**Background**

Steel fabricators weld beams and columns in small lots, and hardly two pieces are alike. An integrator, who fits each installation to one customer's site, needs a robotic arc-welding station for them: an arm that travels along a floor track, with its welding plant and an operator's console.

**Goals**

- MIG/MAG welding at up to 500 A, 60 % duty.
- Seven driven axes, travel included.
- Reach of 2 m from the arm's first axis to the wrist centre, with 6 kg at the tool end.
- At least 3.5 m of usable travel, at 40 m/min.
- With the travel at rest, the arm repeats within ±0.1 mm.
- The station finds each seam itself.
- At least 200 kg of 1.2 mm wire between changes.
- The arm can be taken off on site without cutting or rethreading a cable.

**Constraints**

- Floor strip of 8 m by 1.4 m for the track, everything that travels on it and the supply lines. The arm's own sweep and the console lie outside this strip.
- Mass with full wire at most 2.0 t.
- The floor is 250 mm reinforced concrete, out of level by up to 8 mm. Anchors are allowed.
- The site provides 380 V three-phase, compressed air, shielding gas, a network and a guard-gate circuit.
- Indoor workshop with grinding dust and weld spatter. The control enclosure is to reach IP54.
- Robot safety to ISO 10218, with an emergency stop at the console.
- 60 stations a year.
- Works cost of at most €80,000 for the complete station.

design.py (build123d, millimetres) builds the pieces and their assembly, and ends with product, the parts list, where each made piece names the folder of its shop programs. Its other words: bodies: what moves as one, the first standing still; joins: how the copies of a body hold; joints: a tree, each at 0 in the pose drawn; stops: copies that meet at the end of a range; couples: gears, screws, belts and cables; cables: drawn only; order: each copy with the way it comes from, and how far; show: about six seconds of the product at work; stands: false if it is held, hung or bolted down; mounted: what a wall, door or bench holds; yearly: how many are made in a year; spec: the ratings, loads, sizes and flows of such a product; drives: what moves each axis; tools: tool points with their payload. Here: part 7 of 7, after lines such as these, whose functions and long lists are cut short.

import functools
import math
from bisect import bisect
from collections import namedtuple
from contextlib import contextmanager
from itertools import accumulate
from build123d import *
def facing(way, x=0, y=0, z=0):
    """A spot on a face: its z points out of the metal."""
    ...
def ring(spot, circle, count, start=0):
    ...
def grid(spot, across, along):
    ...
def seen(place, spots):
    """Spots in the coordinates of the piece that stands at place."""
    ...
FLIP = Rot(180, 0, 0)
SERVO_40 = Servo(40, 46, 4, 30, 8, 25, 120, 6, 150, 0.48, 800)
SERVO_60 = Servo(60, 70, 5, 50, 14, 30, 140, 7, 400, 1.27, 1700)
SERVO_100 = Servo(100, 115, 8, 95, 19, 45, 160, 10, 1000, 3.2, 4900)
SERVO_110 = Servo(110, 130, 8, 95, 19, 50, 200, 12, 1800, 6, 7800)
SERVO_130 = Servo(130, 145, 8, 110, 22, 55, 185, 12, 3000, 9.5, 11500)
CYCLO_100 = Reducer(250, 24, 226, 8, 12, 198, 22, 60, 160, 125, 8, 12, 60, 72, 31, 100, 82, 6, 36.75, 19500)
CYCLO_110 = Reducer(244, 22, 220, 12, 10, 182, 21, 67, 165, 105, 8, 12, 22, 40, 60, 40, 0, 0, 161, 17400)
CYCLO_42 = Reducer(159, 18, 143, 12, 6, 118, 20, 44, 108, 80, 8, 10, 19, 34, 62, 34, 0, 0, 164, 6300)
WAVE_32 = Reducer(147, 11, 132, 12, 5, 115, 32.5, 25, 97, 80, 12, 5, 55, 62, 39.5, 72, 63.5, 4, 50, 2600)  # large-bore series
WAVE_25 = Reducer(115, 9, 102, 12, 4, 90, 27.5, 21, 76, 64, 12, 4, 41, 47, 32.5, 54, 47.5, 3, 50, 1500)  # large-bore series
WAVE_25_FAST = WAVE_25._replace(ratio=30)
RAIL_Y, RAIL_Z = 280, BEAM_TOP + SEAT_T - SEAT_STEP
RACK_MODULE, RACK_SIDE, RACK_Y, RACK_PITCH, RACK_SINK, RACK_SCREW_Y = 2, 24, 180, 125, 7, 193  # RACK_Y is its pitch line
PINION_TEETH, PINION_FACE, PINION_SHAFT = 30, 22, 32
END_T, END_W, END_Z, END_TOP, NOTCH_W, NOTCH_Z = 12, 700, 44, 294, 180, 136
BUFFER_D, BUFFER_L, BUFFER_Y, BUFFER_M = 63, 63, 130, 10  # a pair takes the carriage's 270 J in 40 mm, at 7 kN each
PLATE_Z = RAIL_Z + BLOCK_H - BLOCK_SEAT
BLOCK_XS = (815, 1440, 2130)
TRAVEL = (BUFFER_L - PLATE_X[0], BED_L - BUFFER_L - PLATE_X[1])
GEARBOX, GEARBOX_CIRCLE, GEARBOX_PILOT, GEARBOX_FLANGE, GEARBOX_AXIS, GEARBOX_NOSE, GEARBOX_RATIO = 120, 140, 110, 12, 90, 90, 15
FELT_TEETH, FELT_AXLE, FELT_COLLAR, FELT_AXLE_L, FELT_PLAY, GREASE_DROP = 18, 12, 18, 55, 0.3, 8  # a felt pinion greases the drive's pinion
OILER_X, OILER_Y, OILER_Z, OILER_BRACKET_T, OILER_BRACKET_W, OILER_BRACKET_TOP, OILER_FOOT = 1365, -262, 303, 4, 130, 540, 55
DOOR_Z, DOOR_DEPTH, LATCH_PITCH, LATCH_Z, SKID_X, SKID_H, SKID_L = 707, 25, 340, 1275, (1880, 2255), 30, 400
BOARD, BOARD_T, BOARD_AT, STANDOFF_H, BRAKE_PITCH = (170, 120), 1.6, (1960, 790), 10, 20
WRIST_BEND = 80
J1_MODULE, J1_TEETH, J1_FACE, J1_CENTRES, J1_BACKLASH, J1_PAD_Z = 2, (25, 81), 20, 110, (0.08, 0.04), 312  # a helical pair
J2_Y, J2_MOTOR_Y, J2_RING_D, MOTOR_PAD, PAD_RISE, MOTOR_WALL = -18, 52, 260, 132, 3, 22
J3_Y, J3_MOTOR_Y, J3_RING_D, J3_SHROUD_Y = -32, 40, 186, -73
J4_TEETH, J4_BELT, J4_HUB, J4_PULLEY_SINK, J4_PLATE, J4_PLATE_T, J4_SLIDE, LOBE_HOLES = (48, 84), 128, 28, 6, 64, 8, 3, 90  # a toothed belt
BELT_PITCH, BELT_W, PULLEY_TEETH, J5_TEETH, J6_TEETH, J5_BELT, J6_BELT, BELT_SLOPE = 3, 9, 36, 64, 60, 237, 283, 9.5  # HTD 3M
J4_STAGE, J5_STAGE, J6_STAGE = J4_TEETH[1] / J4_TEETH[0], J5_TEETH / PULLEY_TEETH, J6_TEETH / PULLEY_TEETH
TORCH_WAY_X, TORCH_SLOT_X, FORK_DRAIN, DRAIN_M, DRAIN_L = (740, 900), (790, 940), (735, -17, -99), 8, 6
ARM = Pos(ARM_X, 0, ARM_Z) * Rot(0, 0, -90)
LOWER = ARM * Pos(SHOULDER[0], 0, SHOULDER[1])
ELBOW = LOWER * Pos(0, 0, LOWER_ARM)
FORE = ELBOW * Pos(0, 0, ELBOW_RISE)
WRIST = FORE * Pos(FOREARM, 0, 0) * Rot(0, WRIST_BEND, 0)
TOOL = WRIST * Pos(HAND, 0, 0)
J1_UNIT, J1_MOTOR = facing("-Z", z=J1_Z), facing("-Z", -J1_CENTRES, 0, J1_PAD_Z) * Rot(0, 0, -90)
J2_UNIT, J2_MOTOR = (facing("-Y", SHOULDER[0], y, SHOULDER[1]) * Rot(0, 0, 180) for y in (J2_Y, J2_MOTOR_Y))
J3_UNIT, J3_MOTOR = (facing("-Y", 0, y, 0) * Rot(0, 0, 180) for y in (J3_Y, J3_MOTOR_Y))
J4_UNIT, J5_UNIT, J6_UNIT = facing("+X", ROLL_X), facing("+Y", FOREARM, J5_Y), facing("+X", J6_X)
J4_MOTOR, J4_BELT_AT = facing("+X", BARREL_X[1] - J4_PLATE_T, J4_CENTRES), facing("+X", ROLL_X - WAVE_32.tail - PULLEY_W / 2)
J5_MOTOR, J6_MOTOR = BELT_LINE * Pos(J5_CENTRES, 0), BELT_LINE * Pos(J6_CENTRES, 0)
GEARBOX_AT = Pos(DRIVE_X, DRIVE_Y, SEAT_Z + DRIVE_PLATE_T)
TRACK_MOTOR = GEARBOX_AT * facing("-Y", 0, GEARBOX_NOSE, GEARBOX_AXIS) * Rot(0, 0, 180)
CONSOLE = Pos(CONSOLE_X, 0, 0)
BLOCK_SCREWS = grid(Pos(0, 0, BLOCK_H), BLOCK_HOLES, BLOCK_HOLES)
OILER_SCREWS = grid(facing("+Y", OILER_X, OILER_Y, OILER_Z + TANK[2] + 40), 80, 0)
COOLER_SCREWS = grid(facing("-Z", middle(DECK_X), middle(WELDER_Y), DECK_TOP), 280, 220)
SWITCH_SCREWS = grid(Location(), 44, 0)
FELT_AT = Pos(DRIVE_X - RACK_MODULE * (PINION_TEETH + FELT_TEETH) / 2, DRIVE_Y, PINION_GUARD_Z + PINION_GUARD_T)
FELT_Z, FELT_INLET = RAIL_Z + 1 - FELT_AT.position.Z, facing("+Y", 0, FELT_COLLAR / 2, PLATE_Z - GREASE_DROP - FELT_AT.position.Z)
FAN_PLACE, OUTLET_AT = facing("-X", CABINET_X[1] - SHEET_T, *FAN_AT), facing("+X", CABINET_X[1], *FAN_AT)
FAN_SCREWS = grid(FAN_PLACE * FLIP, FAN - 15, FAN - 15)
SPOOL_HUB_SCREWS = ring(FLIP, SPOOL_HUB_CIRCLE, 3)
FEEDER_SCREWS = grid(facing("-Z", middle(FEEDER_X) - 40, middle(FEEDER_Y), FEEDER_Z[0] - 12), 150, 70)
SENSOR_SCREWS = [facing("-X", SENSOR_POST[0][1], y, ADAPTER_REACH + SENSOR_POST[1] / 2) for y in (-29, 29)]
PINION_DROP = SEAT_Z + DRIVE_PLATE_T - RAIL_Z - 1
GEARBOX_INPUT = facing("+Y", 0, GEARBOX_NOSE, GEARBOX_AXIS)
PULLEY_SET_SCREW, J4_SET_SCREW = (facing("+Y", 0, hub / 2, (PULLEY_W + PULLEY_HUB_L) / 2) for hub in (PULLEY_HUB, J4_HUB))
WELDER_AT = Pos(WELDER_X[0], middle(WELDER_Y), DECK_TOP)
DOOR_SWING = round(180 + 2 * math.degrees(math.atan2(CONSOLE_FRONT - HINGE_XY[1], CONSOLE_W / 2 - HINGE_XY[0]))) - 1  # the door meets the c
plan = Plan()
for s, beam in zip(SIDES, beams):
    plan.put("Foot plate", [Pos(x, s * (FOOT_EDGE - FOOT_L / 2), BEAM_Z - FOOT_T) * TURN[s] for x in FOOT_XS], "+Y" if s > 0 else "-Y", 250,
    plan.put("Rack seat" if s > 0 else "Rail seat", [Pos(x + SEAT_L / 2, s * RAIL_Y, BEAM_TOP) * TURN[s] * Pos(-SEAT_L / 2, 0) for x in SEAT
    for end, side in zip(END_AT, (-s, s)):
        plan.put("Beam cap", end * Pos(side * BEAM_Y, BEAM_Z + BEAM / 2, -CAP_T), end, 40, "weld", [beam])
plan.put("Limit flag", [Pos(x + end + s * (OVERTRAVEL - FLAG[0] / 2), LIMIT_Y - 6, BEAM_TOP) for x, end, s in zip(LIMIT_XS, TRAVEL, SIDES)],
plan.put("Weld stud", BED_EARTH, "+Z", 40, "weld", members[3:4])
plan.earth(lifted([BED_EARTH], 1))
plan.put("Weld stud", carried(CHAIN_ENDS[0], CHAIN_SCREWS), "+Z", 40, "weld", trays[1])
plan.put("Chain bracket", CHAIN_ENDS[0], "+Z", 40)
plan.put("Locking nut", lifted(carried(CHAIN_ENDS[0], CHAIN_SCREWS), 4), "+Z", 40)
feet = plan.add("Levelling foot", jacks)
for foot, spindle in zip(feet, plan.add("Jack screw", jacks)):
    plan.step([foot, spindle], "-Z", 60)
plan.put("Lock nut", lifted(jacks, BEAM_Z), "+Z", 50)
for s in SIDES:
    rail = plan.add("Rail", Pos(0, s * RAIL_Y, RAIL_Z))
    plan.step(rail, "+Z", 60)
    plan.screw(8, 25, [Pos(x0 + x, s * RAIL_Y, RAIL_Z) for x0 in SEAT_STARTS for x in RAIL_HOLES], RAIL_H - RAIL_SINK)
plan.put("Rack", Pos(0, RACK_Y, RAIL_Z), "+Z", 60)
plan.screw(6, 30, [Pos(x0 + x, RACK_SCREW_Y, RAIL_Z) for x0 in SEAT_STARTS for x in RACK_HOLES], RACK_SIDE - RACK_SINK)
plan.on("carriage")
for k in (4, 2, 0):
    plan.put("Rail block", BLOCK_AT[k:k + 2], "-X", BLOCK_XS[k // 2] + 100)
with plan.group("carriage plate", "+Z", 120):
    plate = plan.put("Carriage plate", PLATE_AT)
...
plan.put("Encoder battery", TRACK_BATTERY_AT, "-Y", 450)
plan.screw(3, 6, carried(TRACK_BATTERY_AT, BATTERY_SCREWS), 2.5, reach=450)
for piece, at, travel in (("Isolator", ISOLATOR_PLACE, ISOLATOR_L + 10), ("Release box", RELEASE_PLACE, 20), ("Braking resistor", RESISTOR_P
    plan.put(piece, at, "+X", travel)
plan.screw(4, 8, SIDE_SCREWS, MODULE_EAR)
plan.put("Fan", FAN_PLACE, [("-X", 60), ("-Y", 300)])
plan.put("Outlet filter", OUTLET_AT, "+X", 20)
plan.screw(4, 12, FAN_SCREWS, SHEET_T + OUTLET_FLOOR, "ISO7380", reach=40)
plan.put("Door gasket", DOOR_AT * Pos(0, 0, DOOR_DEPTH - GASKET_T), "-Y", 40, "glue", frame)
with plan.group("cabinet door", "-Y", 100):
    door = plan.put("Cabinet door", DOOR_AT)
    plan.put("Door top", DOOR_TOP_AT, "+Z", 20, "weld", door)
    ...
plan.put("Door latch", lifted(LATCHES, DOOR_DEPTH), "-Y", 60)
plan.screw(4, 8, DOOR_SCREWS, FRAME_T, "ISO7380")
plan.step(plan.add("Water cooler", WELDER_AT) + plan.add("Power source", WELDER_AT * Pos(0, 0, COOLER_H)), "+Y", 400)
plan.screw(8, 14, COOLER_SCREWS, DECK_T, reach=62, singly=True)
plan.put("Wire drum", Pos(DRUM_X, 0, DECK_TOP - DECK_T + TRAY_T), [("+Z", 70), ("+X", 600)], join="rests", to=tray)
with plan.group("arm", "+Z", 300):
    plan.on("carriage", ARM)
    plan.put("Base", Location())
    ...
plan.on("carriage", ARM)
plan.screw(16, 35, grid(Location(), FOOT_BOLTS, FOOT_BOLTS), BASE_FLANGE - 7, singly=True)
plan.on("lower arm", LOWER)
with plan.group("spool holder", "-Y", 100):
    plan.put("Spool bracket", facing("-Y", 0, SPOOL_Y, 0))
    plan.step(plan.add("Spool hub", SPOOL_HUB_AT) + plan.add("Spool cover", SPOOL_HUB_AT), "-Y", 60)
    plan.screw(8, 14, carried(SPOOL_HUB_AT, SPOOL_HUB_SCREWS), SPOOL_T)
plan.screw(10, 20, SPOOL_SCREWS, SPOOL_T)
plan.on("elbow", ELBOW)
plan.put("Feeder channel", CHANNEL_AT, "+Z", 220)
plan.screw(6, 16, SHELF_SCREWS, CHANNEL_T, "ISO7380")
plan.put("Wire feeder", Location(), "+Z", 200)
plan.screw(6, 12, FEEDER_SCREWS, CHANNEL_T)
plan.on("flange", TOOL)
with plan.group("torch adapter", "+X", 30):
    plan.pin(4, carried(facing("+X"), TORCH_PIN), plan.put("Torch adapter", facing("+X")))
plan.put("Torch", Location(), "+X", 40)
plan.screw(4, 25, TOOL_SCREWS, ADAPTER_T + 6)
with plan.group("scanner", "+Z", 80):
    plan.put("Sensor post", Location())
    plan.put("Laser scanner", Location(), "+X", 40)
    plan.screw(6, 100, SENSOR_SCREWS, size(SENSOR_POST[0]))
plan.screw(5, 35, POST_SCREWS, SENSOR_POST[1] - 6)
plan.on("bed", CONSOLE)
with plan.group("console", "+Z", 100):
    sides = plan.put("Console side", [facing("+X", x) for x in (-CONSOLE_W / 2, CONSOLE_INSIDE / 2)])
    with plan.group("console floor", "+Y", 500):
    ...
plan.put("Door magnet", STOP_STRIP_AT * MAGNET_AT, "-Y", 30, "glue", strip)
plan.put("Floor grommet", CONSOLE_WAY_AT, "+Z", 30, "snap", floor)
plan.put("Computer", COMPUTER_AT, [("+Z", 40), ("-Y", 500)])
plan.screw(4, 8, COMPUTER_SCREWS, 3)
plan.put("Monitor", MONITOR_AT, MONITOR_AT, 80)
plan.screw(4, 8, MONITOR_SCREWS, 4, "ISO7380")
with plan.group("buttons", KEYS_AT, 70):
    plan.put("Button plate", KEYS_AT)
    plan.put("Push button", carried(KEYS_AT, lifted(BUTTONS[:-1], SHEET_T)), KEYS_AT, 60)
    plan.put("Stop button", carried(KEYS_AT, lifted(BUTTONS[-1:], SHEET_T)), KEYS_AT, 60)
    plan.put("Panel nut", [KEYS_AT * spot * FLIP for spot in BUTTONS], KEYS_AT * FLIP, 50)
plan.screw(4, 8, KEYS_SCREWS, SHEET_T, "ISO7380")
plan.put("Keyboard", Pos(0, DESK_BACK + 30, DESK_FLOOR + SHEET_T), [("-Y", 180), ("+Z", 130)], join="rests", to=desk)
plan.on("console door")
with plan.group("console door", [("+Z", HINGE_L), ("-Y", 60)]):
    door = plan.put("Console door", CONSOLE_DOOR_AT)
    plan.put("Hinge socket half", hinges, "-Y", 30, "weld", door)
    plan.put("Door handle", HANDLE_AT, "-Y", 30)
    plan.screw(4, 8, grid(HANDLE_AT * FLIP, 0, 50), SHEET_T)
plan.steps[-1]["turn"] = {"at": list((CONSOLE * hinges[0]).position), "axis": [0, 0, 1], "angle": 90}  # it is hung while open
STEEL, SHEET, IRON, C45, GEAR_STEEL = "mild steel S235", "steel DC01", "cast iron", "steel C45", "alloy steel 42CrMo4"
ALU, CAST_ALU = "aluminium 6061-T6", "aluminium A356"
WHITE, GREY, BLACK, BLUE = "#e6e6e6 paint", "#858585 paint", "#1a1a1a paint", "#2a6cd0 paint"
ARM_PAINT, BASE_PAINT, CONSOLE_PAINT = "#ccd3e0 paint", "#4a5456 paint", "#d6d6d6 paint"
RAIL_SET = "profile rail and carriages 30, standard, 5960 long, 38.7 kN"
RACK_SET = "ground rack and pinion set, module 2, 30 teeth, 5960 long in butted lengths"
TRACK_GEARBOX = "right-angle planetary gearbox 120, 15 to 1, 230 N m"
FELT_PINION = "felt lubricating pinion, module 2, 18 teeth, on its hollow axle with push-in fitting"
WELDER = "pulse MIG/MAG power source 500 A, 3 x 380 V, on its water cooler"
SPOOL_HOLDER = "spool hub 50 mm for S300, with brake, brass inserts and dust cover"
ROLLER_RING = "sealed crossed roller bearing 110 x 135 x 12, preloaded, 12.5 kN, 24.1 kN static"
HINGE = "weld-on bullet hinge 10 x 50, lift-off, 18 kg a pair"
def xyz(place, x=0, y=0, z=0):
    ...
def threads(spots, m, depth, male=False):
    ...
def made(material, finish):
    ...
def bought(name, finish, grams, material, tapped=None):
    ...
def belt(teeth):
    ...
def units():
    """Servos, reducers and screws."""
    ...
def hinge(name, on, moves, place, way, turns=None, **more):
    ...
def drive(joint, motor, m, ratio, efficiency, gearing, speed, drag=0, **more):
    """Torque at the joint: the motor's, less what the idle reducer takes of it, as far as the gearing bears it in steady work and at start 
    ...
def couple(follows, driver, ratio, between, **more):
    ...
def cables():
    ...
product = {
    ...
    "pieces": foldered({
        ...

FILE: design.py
        "Rail": bought(RAIL_SET, "ground steel", 26600, "bearing steel"),
        "Rack": bought(RACK_SET, "blackened steel", 24000, "steel"),
        "Rail block": bought(RAIL_SET, "ground steel", 880, "bearing steel", threads(BLOCK_SCREWS, 8, 10)),
        "Carriage plate": made(STEEL, "#b8923a paint"),
        "Large dowel": {"bought": "ISO2338 10x24"},
        "Plate bushing 40": bought("snap-in cable bushing for a 40 mm hole, 18 mm plate", "black rubber", 12, "rubber"),
        "Plate bushing 70": bought("snap-in cable bushing for a 70 mm hole, 20 mm plate", "black rubber", 25, "rubber"),
        "Limit switch": bought("inductive switch 40 x 40 x 66, senses 15 mm, 24 V, break contact", "yellow plastic", 220, "zinc", threads(SWITCH_SCREWS, 6, 12)),
        "Striker": made(STEEL, WHITE),
        "Cable duct": made(SHEET, WHITE),
        "Pinion guard": made("PA12", "white plastic"),
        "Felt pinion axle": bought(FELT_PINION, "steel", 75, "steel", threads([FLIP], 6, 13)),
        "Felt pinion": bought(FELT_PINION, "grey felt", 8, "felt"),
        "Large washer": bought("large or penny washer ISO7093 M6, 18 x 1.6, zinc steel", "zinc steel", 3, STEEL),
        "Gearbox plate": made(STEEL, BLACK),
        "Track gearbox case": bought(TRACK_GEARBOX, "#b5141e paint", 7000, "steel", threads(ring(GEARBOX_INPUT, SERVO_110.circle, 4, 45), 8, 16)),
        "Track gearbox output": bought(TRACK_GEARBOX, "steel", 1600, "steel", threads([facing("-Z", z=4 - PINION_DROP)], 12, 26)),
        "Track gearbox input": bought(TRACK_GEARBOX, "steel", 500, "steel"),
        "Rack pinion": bought(RACK_SET, "steel", 360, "steel"),
        "End plate": made(STEEL, WHITE),
        "Track buffer": bought("cellular polyurethane rubber buffer 63 x 63, 300 J, M10 stud", "black rubber", 200, "rubber", threads([Location()], BUFFER_M, END_T, male=True)),
        "Side cover": made(SHEET, GREY),
        "Hatch": made(STEEL, GREY),
        "Transformer": bought("three-phase transformer 380 to 220 V, 7.5 kVA, in its case", BLACK, 48000, "steel"),
        "Oiler bracket": made(STEEL, BLACK),
        "Lubricator": bought("automatic grease pump 24 V 20 W, 2 litres, seven metered outlets, brass inserts", "#b0b0b0 plastic", 4000, "PP", threads(seen(Pos(OILER_X, OILER_Y, OILER_Z), OILER_SCREWS), 6, 10)),
        "Pedestal tube": made(STEEL, WHITE),
        "Pedestal sole": made(STEEL, WHITE),
        "Pedestal crown": made(STEEL, WHITE),
        "Junction box": bought("terminal box 130 x 170 x 120, IP65", "#a8a8a8 paint", 1500, "steel"),
        "Cleaner arm": made(STEEL, WHITE),
        "Cleaner flange": made(STEEL, WHITE),
        "Cleaner post": made(STEEL, WHITE),
        "Air regulator": bought("filter regulator G1/4, 0.6 MPa, with 24 V dump valve", BLACK, 500, "aluminium"),
        "Torch cleaner": bought("pneumatic torch cleaning station with reamer, sprayer and wire cutter, 24 V", BLACK, 12000, "steel"),
        "Tray beam": made(STEEL, WHITE),
        "Long tie": made(STEEL, WHITE),
        "Short tie": made(STEEL, WHITE),
        "Edge beam": made(STEEL, WHITE),
        "Stand post": made(STEEL, WHITE),
        "Strut": made(STEEL, WHITE),
        "Stand sole": made(STEEL, WHITE),
        "Stand panel": made(SHEET, WHITE),
        "Chain arm": made(STEEL, WHITE),
        "Chain driver": made(STEEL, WHITE),
        "Deck": made(STEEL, WHITE),
        "Mast pad": made(STEEL, WHITE),
        "Drum tray": made(STEEL, WHITE),
        "Tray rim": made(SHEET, WHITE),
        "Deck grommet": bought("open grommet for a 70 mm hole, 3 mm panel", "black rubber", 14, "rubber"),
        "Mast": made(STEEL, WHITE),
        "Mast collar": made(STEEL, WHITE),
        "Mast foot": made(STEEL, WHITE),
        "Boom": made(STEEL, WHITE),
        "Cable loop": made(STEEL, WHITE),
        "Spring balancer": bought("spring balancer 3 to 5 kg, 1.5 m cord", "#e8c020 plastic", 900, "ABS"),
        "Cabinet shell": made(SHEET, WHITE),
        "Plug panel": made(SHEET, BLACK),
        "Panel cap": made(SHEET, BLACK),
        "Clinch nut M4": {"bought": "CLINCH M4"},
        "Chassis": made(SHEET, WHITE),
        "Clinch stud": {"bought": "STUD M6x16"},
        "Cabinet floor": made(SHEET, WHITE),
        "Skid": made(STEEL, WHITE),
        "Cabinet roof": made(SHEET, WHITE),
        "Cabinet frame": made(SHEET, WHITE),
        "Clinch nut M6": {"bought": "CLINCH M6"},
        "Door ledge": made(SHEET, WHITE),
        "Grommet 36": bought("membrane grommet for a 36 mm hole", "black rubber", 8, "rubber"),
        "Grommet 28": bought("membrane grommet for a 28 mm hole", "black rubber", 5, "rubber"),
        "Grommet 22": bought("membrane grommet for a 22 mm hole", "black rubber", 4, "rubber"),
        "Dust filter": bought("air filter mat G3, 280 x 140 x 10, in a magnet frame, IP54", "black plastic", 110, "PVC"),
        "Brush grommet": bought("brush grommet with foam seal for a 70 mm hole, 2 mm panel", "black rubber", 14, "rubber"),  # its bristles and foam are left out
        "Panel socket": bought("heavy-duty connector 10B, keyed socket with cap, 24 V signals", "#24282a paint", 220, "aluminium"),
        "Large drive": bought("servo drive 3 x 220 V, 15 A, 45 A peak, EtherCAT, encoder port, brake chopper, overtravel inputs, safe torque off", "#3a3d42 plastic", 2200, "PC-ABS V0"),
        "Small drive": bought("servo drive 220 V, 2.8 A, 9 A peak, EtherCAT, encoder port, own braking resistor, safe torque off", "#3a3d42 plastic", 900, "PC-ABS V0"),
        "Motion controller": bought("EtherCAT motion controller with 16 inputs, 16 outputs and welder interface, 24 V 30 W", "#3a3d42 plastic", 1100, "PC-ABS V0"),
        "Power supply": bought("power supply 220 V to 24 V 20 A, with fused outputs", "#c8c8c0 plastic", 1000, "PC-ABS V0"),
        "Safety relay": bought("configurable safety relay 24 V, eight two-channel inputs, instant and delayed outputs, manual reset", "#c8c8c0 plastic", 300, "PC-ABS V0"),
        "Contactor": bought("contactor 32 A, 24 V coil, with a 6 A make contact and a mirror contact", "#c8c8c0 plastic", 500, "PC-ABS V0"),
        "Welder contactor": bought("contactor 50 A, 24 V coil, with mirror contact", "#c8c8c0 plastic", 850, "PC-ABS V0"),
        "Drive breaker": bought("three-pole circuit breaker 20 A", "#c8c8c0 plastic", 360, "PC-ABS V0"),
        "Wrist breaker": bought("two-pole circuit breaker 10 A", "#c8c8c0 plastic", 240, "PC-ABS V0"),
        "Mains filter": bought("three-phase mains filter 20 A", "#c8c8c0 plastic", 700, "PC-ABS V0"),
        "Isolator": bought("three-pole main switch 63 A, panel mounted, with padlock handle", "#c0281e plastic", 450, "PA6-GF30"),
        "Release box": bought("push-button station 24 V: spring-return key switch with one make and two break contacts, in series with seven shrouded buttons", "#c8c8c0 plastic", 550, "PC-ABS V0"),
        "Braking resistor": bought("bank of four braking resistors 18 ohm 300 W in a guard, with thermal switches that open at 180 C", GREY, 4200, "steel"),
        "Transformer breaker": bought("three-pole circuit breaker 16 A", "#c8c8c0 plastic", 360, "PC-ABS V0"),
        "Control breaker": bought("two-pole circuit breaker 6 A", "#c8c8c0 plastic", 240, "PC-ABS V0"),
        "Main breaker": bought("three-pole circuit breaker 50 A", "#c8c8c0 plastic", 400, "PC-ABS V0"),
        "Standoff": bought("hexagon standoff M3 x 10, male and female", "brass", 2, "brass", threads([Location()], 3, 6, male=True) + threads([Pos(0, 0, STANDOFF_H)], 3, 7)),
        "Brake board": made("FR4", "green"),
        "Fan": bought("fan 120 x 38 with finger guard, 24 V 6 W", "black plastic", 280, "PBT-GF30", threads(seen(FAN_PLACE, FAN_SCREWS), 4, 10)),
        "Outlet filter": bought("outlet filter 150 x 150 for a 120 fan, with mat G3 and foam seal, IP54", "#e0e0dc plastic", 140, "PC-ABS V0"),
        "Door gasket": bought("self-adhesive closed-cell EPDM foam gasket 12 x 3", "light grey foam", 12, "EPDM foam"),
        "Cabinet door": made(SHEET, WHITE),
        "Door top": made(SHEET, WHITE),
        "Door sill": made(SHEET, WHITE),
        "Door rim": made(SHEET, WHITE),
        "Door latch": bought("bar-handle shoulder screw 10 x 25, M6", "black plastic", 25, "steel", threads([Pos(0, 0, -DOOR_DEPTH)], 6, 8, male=True)),
        "Water cooler": bought(WELDER, BLUE, 22000, "steel", threads(seen(WELDER_AT, COOLER_SCREWS), 8, 14)),
        "Power source": bought(WELDER, BLUE, 52000, "steel"),
        "Wire drum": bought("drum of 1.2 mm welding wire, 250 kg, with hood", "#c88c4c paint", 262000, "steel"),
        "Base": made(IRON, BASE_PAINT),
        "Stop plate": made(STEEL, BASE_PAINT),
        "Box back": made(SHEET, BASE_PAINT),
        "Cable guard": made(C45, "blackened steel"),
        "Harness clamp": bought("split rubber cable clamp for a 50 mm bore", "black rubber", 25, "rubber"),
        "J1 wheel": made(GEAR_STEEL, "steel"),
        "Turret": made(IRON, ARM_PAINT),
        "Shaft seal": bought("radial shaft seal 56 x 72 x 8, NBR", "black rubber", 20, "rubber NBR"),
        "J1 pinion": made(GEAR_STEEL, "steel"),
        "Harness box": made("PA12", ARM_PAINT),
        "Conduit fitting": bought("snap-in fitting for 36 mm conduit, with strain relief insert", "black plastic", 12, "PA6"),
        "Lower arm": made(IRON, ARM_PAINT),
        "Elbow": made(CAST_ALU, ARM_PAINT),
        "Roll housing": made(ALU, ARM_PAINT),
        "J4 pulley": bought("timing pulley HTD 3M, 84 teeth, 9 mm belt, bore 53, six holes", "aluminium", 95, "aluminium 6061"),
        "Roll plate": made(ALU, ARM_PAINT),
        "Roll seal": bought("radial shaft seal 50 x 62 x 7, NBR", "black rubber", 12, "rubber NBR"),
        "J4 motor plate": made(STEEL, "blackened steel"),
        "J4 motor pulley": bought("timing pulley HTD 3M, 48 teeth, 9 mm belt, bore 14, keyway", "aluminium", 58, "aluminium 6061", threads([J4_SET_SCREW], 4, 7)),
        "J4 belt": belt(J4_BELT),
        "Bearing spacer": made(ALU, ARM_PAINT),
        "Roll hub": made(C45, "steel"),
        "Roller ring inner": bought(ROLLER_RING, "bright steel", 190, "bearing steel"),
        "Roller ring outer": bought(ROLLER_RING, "bright steel", 210, "bearing steel"),
        "Bearing housing": made(ALU, ARM_PAINT),
        "Roll flange": made(ALU, ARM_PAINT),
        "Diamond pin": bought("diamond locating pin, relieved head 4 x 5, press-in shank 3 x 7, hardened and ground", "ground steel", 0.7, "steel"),
        "Roll liner": made(C45, "steel"),
        "Cable clip": bought("stand-off cable clamp 12 mm, rubber lined, M4", "zinc steel", 20, "steel"),
        "Fork": made(CAST_ALU, ARM_PAINT),
        "Drain plug": bought("sintered bronze drain plug M8 x 6, flush", "bronze", 2, "bronze", threads([Location()], DRAIN_M, DRAIN_L, male=True)),
        "Cable horn": made("PA12", ARM_PAINT),
        "Cable wiper": bought("wiper ring 26 x 34 x 5, NBR", "black rubber", 3, "rubber NBR"),
        "Dowel pin": {"bought": "ISO2338 6x20"},
        "Forearm tube": made(CAST_ALU, ARM_PAINT),
        "J5 pulley": bought("timing pulley HTD 3M, 64 teeth, 9 mm belt, bore 30, spigot 41, six holes", "aluminium", 75, "aluminium 6061"),
        "Bearing sleeve": made(C45, "steel"),
        "Wrist shaft": made(C45, "steel"),
        "Bearing outer ring": {"bought": "BEARING 698"},
        "Bearing inner ring": {"bought": "BEARING 698"},
        "Wrist housing": made(CAST_ALU, ARM_PAINT),
        "Shim": bought("shim ring 8 x 11 x 0.5", "steel", 0.2, "spring steel"),
        "Mitre pinion": bought("hardened mitre gear, module 2, 34 teeth, bore 8 with a flat", "steel", 140, "steel"),
        "Mitre wheel": bought("hardened mitre gear, module 2, 34 teeth, bore 41, six holes", "steel", 110, "steel"),
        "Wrist lid": made(ALU, ARM_PAINT),
        "Wrist seal": bought("sealing ring with lip 40 x 47 x 4, NBR", "black rubber", 3, "rubber NBR"),
        "Tool flange": made(C45, "blackened steel"),
        "Wrist liner": made(C45, "steel"),
        "Cable bush": bought("push-in cable bush with bell mouth, for a 37 mm bore", "black plastic", 3, "PA6"),
        "J6 pulley": bought("timing pulley HTD 3M, 60 teeth, 9 mm belt, bore 8, keyway", "aluminium", 85, "aluminium 6061", threads([PULLEY_SET_SCREW], 4, 5)),
        "Pulley": bought("timing pulley HTD 3M, 36 teeth, 9 mm belt, bore 8, keyway", "aluminium", 32, "aluminium 6061", threads([PULLEY_SET_SCREW], 4, 5)),
        "Motor plate": made(STEEL, "blackened steel"),
        "J5 belt": belt(J5_BELT),
        "J6 belt": belt(J6_BELT),
        "Fork cover": made(CAST_ALU, ARM_PAINT),
        "Elbow cover": made("PA12", ARM_PAINT),
        "Connector box": made(STEEL, BASE_PAINT),
        "Connector lid": made(STEEL, BASE_PAINT),
        "Trunk connector": bought("heavy-duty connector 16B, keyed, socket and hooded plug with cable gland, four modules: two of 4 x 70 A and two of 12 x 10 A, 400 V", "#24282a paint", 600, "aluminium"),
        "Welding connector": bought("modular connector 16B, keyed, socket and hooded plug with cable gland: two 300 A contacts, self-closing couplings for water, its return and gas, 12 x 5 A", "#24282a paint", 900, "aluminium"),
        "Encoder battery": bought("encoder battery pack 3.6 V lithium, with fuse and blocking diode, in its holder", "black plastic", 80, "ABS"),
        "Spool bracket": made(STEEL, BLACK),
        "Spool hub": bought(SPOOL_HOLDER, "black plastic", 600, "PA6", threads(SPOOL_HUB_SCREWS, 8, 11)),
        "Spool cover": bought(SPOOL_HOLDER, "clear", 450, "PC"),
        "Feeder channel": made(STEEL, BLACK),
        "Wire feeder": bought("robot wire feeder, four rolls, 24 V 80 W, with gas valve, and plugs and quick couplings for its lines", BLUE, 6500, "steel", threads(FEEDER_SCREWS, 6, 10)),
        "Torch adapter": made(ALU, "black anodised aluminium"),
        "Torch": bought("water-cooled robot torch 500 A, long neck, in an insulated holder with collision switch", "chrome", 1900, "steel"),
        "Sensor post": made(ALU, "black anodised aluminium"),
        "Laser scanner": bought("laser line scanner 650 nm with camera, 24 V 10 W", BLACK, 900, "aluminium", threads(SENSOR_SCREWS, 6, 14)),
        "Console side": made(SHEET, CONSOLE_PAINT),
        "Console floor": made(SHEET, CONSOLE_PAINT),
        "Console desk": made(SHEET, CONSOLE_PAINT),
        "Console front": made(SHEET, CONSOLE_PAINT),
        "Door stop": made(SHEET, CONSOLE_PAINT),
        "Console hood": made(SHEET, CONSOLE_PAINT),
        "Console back": made(SHEET, CONSOLE_PAINT),
        "Hinge pin half": bought(HINGE, CONSOLE_PAINT, 19, "mild steel S235"),
        "Door magnet": {"bought": "MAGNET 20x3"},
        "Floor grommet": bought("open grommet for a 40 mm hole, 2 mm panel", "black rubber", 7, "rubber"),
        "Computer": bought("fanless industrial computer, 24 V 60 W", GREY, 4500, "aluminium"),
        "Monitor": bought("panel monitor 22 inch, 24 V 30 W", "#101214 plastic", 4200, "ABS"),
        "Button plate": made(SHEET, GREY),
        "Push button": bought("push button 22 mm, 24 V 2 A", "black plastic", 30, "PA6", threads([Location()], 22, 14, male=True)),
        "Stop button": bought("latching stop button 22 mm, two break contacts, 24 V 2 A", "black plastic", 35, "PA6", threads([Location()], 22, 14, male=True)),
        "Panel nut": bought("panel nut M22 x 1", "black plastic", 3, "PA6", threads([Pos(0, 0, 5)], 22, 5)),
        "Keyboard": bought("industrial keyboard, USB", "#505050 plastic", 700, "ABS"),
        "Console door": made(SHEET, CONSOLE_PAINT),
        "Hinge socket half": bought(HINGE, CONSOLE_PAINT, 11, "mild steel S235"),
        "Door handle": bought("door pull 27 x 68, brass inserts", "black plastic", 15, "PA6", threads(grid(FLIP, 0, 50), 4, 7)),
        **dict(units()),
    }),

    "bodies": plan.bodies,
    "joins": plan.joins,
    "joints": [
        {"name": "track", "type": "slide", "on": "bed", "moves": "carriage", "at": [BLOCK_XS[1], RAIL_Y, PLATE_Z], "axis": [1, 0, 0], "range": list(TRAVEL)},
        # The controller sets the limits, and keeps the torch off the station; only the track and J1 have stops beyond them.
        hinge("J1", "carriage", "turret", ARM * J1_UNIT, "-Z", [-170, 170]),
        hinge("J2", "turret", "lower arm", LOWER * Pos(0, J2_Y), "+Y", [-85, 157]),  # further back, the bowed arm would meet the turret
        hinge("J3", "lower arm", "elbow", ELBOW * Pos(0, J3_Y), "-Y", [-80, 90]),
        hinge("J4", "elbow", "forearm", FORE * J4_UNIT, "+Z", [-155, 155]),
        hinge("J5", "forearm", "wrist", FORE * J5_UNIT, "+Z", [-137 - WRIST_BEND, 134 - WRIST_BEND]),
        hinge("J6", "wrist", "flange", WRIST * J6_UNIT, "+Z", [-220, 220]),
        hinge("track pinion", "carriage", "track pinion", GEARBOX_AT, "+Z"),
        hinge("felt pinion", "carriage", "felt pinion", FELT_AT, "+Z"),
        hinge("track rotor", "carriage", "track rotor", TRACK_MOTOR, "+Z"),
        hinge("J1 input", "turret", "J1 input", ARM * J1_UNIT, "-Z"),
        hinge("J1 rotor", "turret", "J1 rotor", ARM * J1_MOTOR, "-Z"),
        hinge("J2 rotor", "turret", "J2 rotor", ARM * J2_MOTOR, "-Z"),
        hinge("J3 rotor", "elbow", "J3 rotor", ELBOW * J3_MOTOR, "+Z"),
        hinge("J4 input", "elbow", "J4 input", FORE * J4_UNIT, "+Z"),
        hinge("J4 rotor", "elbow", "J4 rotor", FORE * J4_MOTOR, "+Z"),
        hinge("J5 input", "forearm", "J5 input", FORE * J5_UNIT, "+Z"),
        hinge("J5 rotor", "forearm", "J5 rotor", FORE * J5_MOTOR, "-Z"),
        hinge("J6 input", "wrist", "J6 input", WRIST * J6_UNIT, "+Z"),
        hinge("J6 shaft", "wrist", "J6 shaft", WRIST * HUB, "+Z"),
        hinge("J6 rotor", "forearm", "J6 rotor", FORE * J6_MOTOR, "-Z"),
        hinge("console door", "bed", "console door", CONSOLE * hinges[0], "+Z", [0, DOOR_SWING], holds_by="hand", lifts_off=True),  # shut, its magnet holds it
    ],
    "stops": [
        {"joint": "track", "at": TRAVEL[0], "between": ["Striker-1", "Track buffer-1"]},
        {"joint": "track", "at": TRAVEL[1], "between": ["Striker-4", "Track buffer-3"]},
        {"joint": "console door", "at": 0, "between": door + strip},
        {"joint": "console door", "at": DOOR_SWING, "between": door + sides[1:]},
    ],
    "couples": [
        couple("track pinion", "track", 360 / (math.pi * RACK_MODULE * PINION_TEETH), ["Rack pinion-1", "Rack-1"], unit=True),
        couple("felt pinion", "track pinion", -PINION_TEETH / FELT_TEETH, ["Felt pinion-1", "Rack pinion-1"]),
        couple("track rotor", "track pinion", GEARBOX_RATIO, ["Track gearbox input-1", "Track gearbox output-1"], unit=True),
        couple("J1 input", "J1", CYCLO_100.ratio, [j1[2], j1[1]], unit=True),
        couple("J1 rotor", "J1 input", -J1_TEETH[1] / J1_TEETH[0], ["J1 pinion-1", "J1 wheel-1"]),
        couple("J2 rotor", "J2", CYCLO_110.ratio, [j2[2], j2[1]], unit=True),
        couple("J3 rotor", "J3", -CYCLO_42.ratio, [j3[2], j3[1]], unit=True),
        couple("J4 input", "J4", -WAVE_32.ratio, [j4[2], j4[1]], unit=True),
        {"follows": "J4 rotor", "drive": "J4 input", "between": ["J4 motor pulley-1", "J4 pulley-1"], "belt": "J4 belt-1"},
        couple("J5 input", "J5", -WAVE_25.ratio, [j5[2], j5[1]], unit=True),
        {"follows": "J5 rotor", "drive": "J5 input", "between": [motor_pulleys["J5"], "J5 pulley-1"], "belt": "J5 belt-1"},
        couple("J6 input", "J6", -WAVE_25_FAST.ratio, [j6[2], j6[1]], unit=True),
        couple("J6 shaft", "J6 input", 1, ["Mitre pinion-1", "Mitre wheel-1"]),  # J5 turns this shaft too, and the controller allows for it
        {"follows": "J6 rotor", "drive": "J6 shaft", "between": [motor_pulleys["J6"], j6_pulley[0]], "belt": "J6 belt-1"},
    ],
    "drives": [
        drive("track", track_motor, SERVO_110, GEARBOX_RATIO * 2000 / (RACK_MODULE * PINION_TEETH), 0.94, (7600, 7600), 667),
        drive("J1", j1_motor, SERVO_110, CYCLO_100.ratio * J1_TEETH[1] / J1_TEETH[0], 0.8, (980, 2450), 190),
        drive("J2", j2_motor, SERVO_130, CYCLO_110.ratio, 0.8, (1078, 2695), 190),
        drive("J3", j3_motor, SERVO_100, CYCLO_42.ratio, 0.8, (412, 1029), 190),
        # Idle, the three strain wave gears take 0.6, 0.3 and 0.35 N m at their inputs.
        drive("J4", j4_motor, SERVO_60, WAVE_32.ratio * J4_STAGE, 0.8, (43, 92), 400, 0.6 / J4_STAGE),
        drive("J5", wrist_motors["J5"], SERVO_40, WAVE_25.ratio * J5_STAGE, 0.8, (22, 47), 400, 0.3 / J5_STAGE),
        drive("J6", wrist_motors["J6"], SERVO_40, WAVE_25_FAST.ratio * J6_STAGE, 0.8, (15, 25), 670, 0.35 / J6_STAGE, **{"with": "J5"}),
    ],
    "tools": [{"on": "Tool flange-1", "at": xyz(TOOL), "payload_kg": 6}],
    # Rails
    #   3 x 380 V, 50 A, 10 mm2: energy chain > isolator > main breaker > welder contactor > power source; and > 16 A breaker > filter > transformer
    #   3 x 220 V, 20 A, 4 mm2: transformer > 20 A breaker > two contactors in series > the four large drives (2.5 mm2), and > 10 A breaker > the three small ones (1.5 mm2);
    #     ahead of the contactors, 6 A breaker > 24 V supply
    #   24 V, 20 A, each output fused: supply > motion controller, safety relay, fan, grease pump, scanner, console (4 A);
    #     and > a make contact of each of the two contactors, in series > brake board (7 brakes, 4 A)
    #   3.6 V: a battery in the base's connector box > the arm's six absolute encoders; one in the controller > the track's
    #   Earth: mains cable > chassis > door, carriage and the arm's base, each on a stud or screw of its own; the bed has its own wire from the workshop
    #   Welding, 500 A at 60%: power source > water-cooled cable > the base's middle connector > harness > feeder > torch > work > work lead of 95 mm2 in the energy chain > power source. The torch holder is insulated from the arm.
    # Motors: track, J1, J2, J3 on the large drives (45 A peak; the 3 kW motor takes 42 A), J4, J5, J6 on the small ones (9 A peak)
    #   Each has a power cable with a brake pair, and an encoder cable to its own drive. The arm's run in the power trunk and the signal trunk to the base's connectors and through J1;
    #   those of J3 to J6 go on through the conduit, those of J5 and J6 through J4. Each drive's brake output switches one channel of the brake board.
    #   Each large drive has a braking resistor of its own, outside the controller: 8 kW at 380 V, against the 7 kW that J2 returns.
    # Safety relay, two channels each. In: the console's stop button; the pendant's stop button and enabling switch (lowest panel socket); a helper's enabling switch (top socket);
    #   the fence's gate (energy chain); the release box's key; the braking resistors' thermal switches, so that a shorted chopper drops both contactors. The console's fourth button resets it.
    #   Out at once: motion controller, which brakes the axes with their motors; welder contactor and the power source's stop input, which end arc, wire and gas; the cleaner's 24 V and dump valve.
    #   Out after 0.6 s: the drives' safe torque off, and both contactors, which cut the drives' and the brakes' supply.
    # The two limit switches > the track drive's overtravel inputs: it stops the carriage, and then only lets it back off.
    # Release box: supply > key > seven buttons > the brake board's release inputs. Without the key the buttons are dead; turning it trips the safety relay, and it springs back.
    #   Through two diodes, each button feeds the board and lifts its own brake, only while key and button are both held.
    # Water, gas, the feeder's control and the scanner's lead part at that connector too, and at their plugs on the feeder, so the arm lifts off with its harness.
    # Gas: energy chain > the feeder's valve > torch. Air: energy chain > regulator > the cleaner's valves. Water: cooler > torch > through the current's cable > cooler.
    # The torch cable holds current, wire, gas, water, and the cores of collision switch and scanner; it is drawn as one
    #   It comes apart at the torch, and is drawn out backward with its Euro plug when the feeder is off.
    # Mains, earth, fence, gas, air and work lead end on the floor behind the bed, where the workshop's lines meet them.
    "cables": cables(),
    "order": plan.steps,
    "show": [
        {"move": {"J1": -25, "J2": 38, "J3": -18, "J4": 20, "J5": -45, "J6": 40}, "seconds": 1.2},
        {"move": {"track": 2200}, "seconds": 3.3, "steady": True},
        {"move": {"J1": 25, "J2": 15, "J3": 10, "J4": -30, "J5": -10, "J6": -60}, "seconds": 0.9},
        {"move": {"J1": 0, "J2": 0, "J3": 0, "J4": 0, "J5": 0, "J6": 0}, "seconds": 0.8},
    ],
    "stands": False,
    "mounted": feet + sides,  # the feet are anchored; the console only stands on the floor, up to 14 degrees with its door open
    "spec": {"grams": 1800000, "volts": 380,
             "flows": [{"of": "grease", "bar": 6, "in": list((FELT_AT * FELT_INLET * Pos(0, 0, -1)).position), "out": list((FELT_AT * Pos(FELT_AXLE / 2 - 1, 0, FELT_Z + PINION_FACE / 2)).position), "bore": 1.5}]},
}
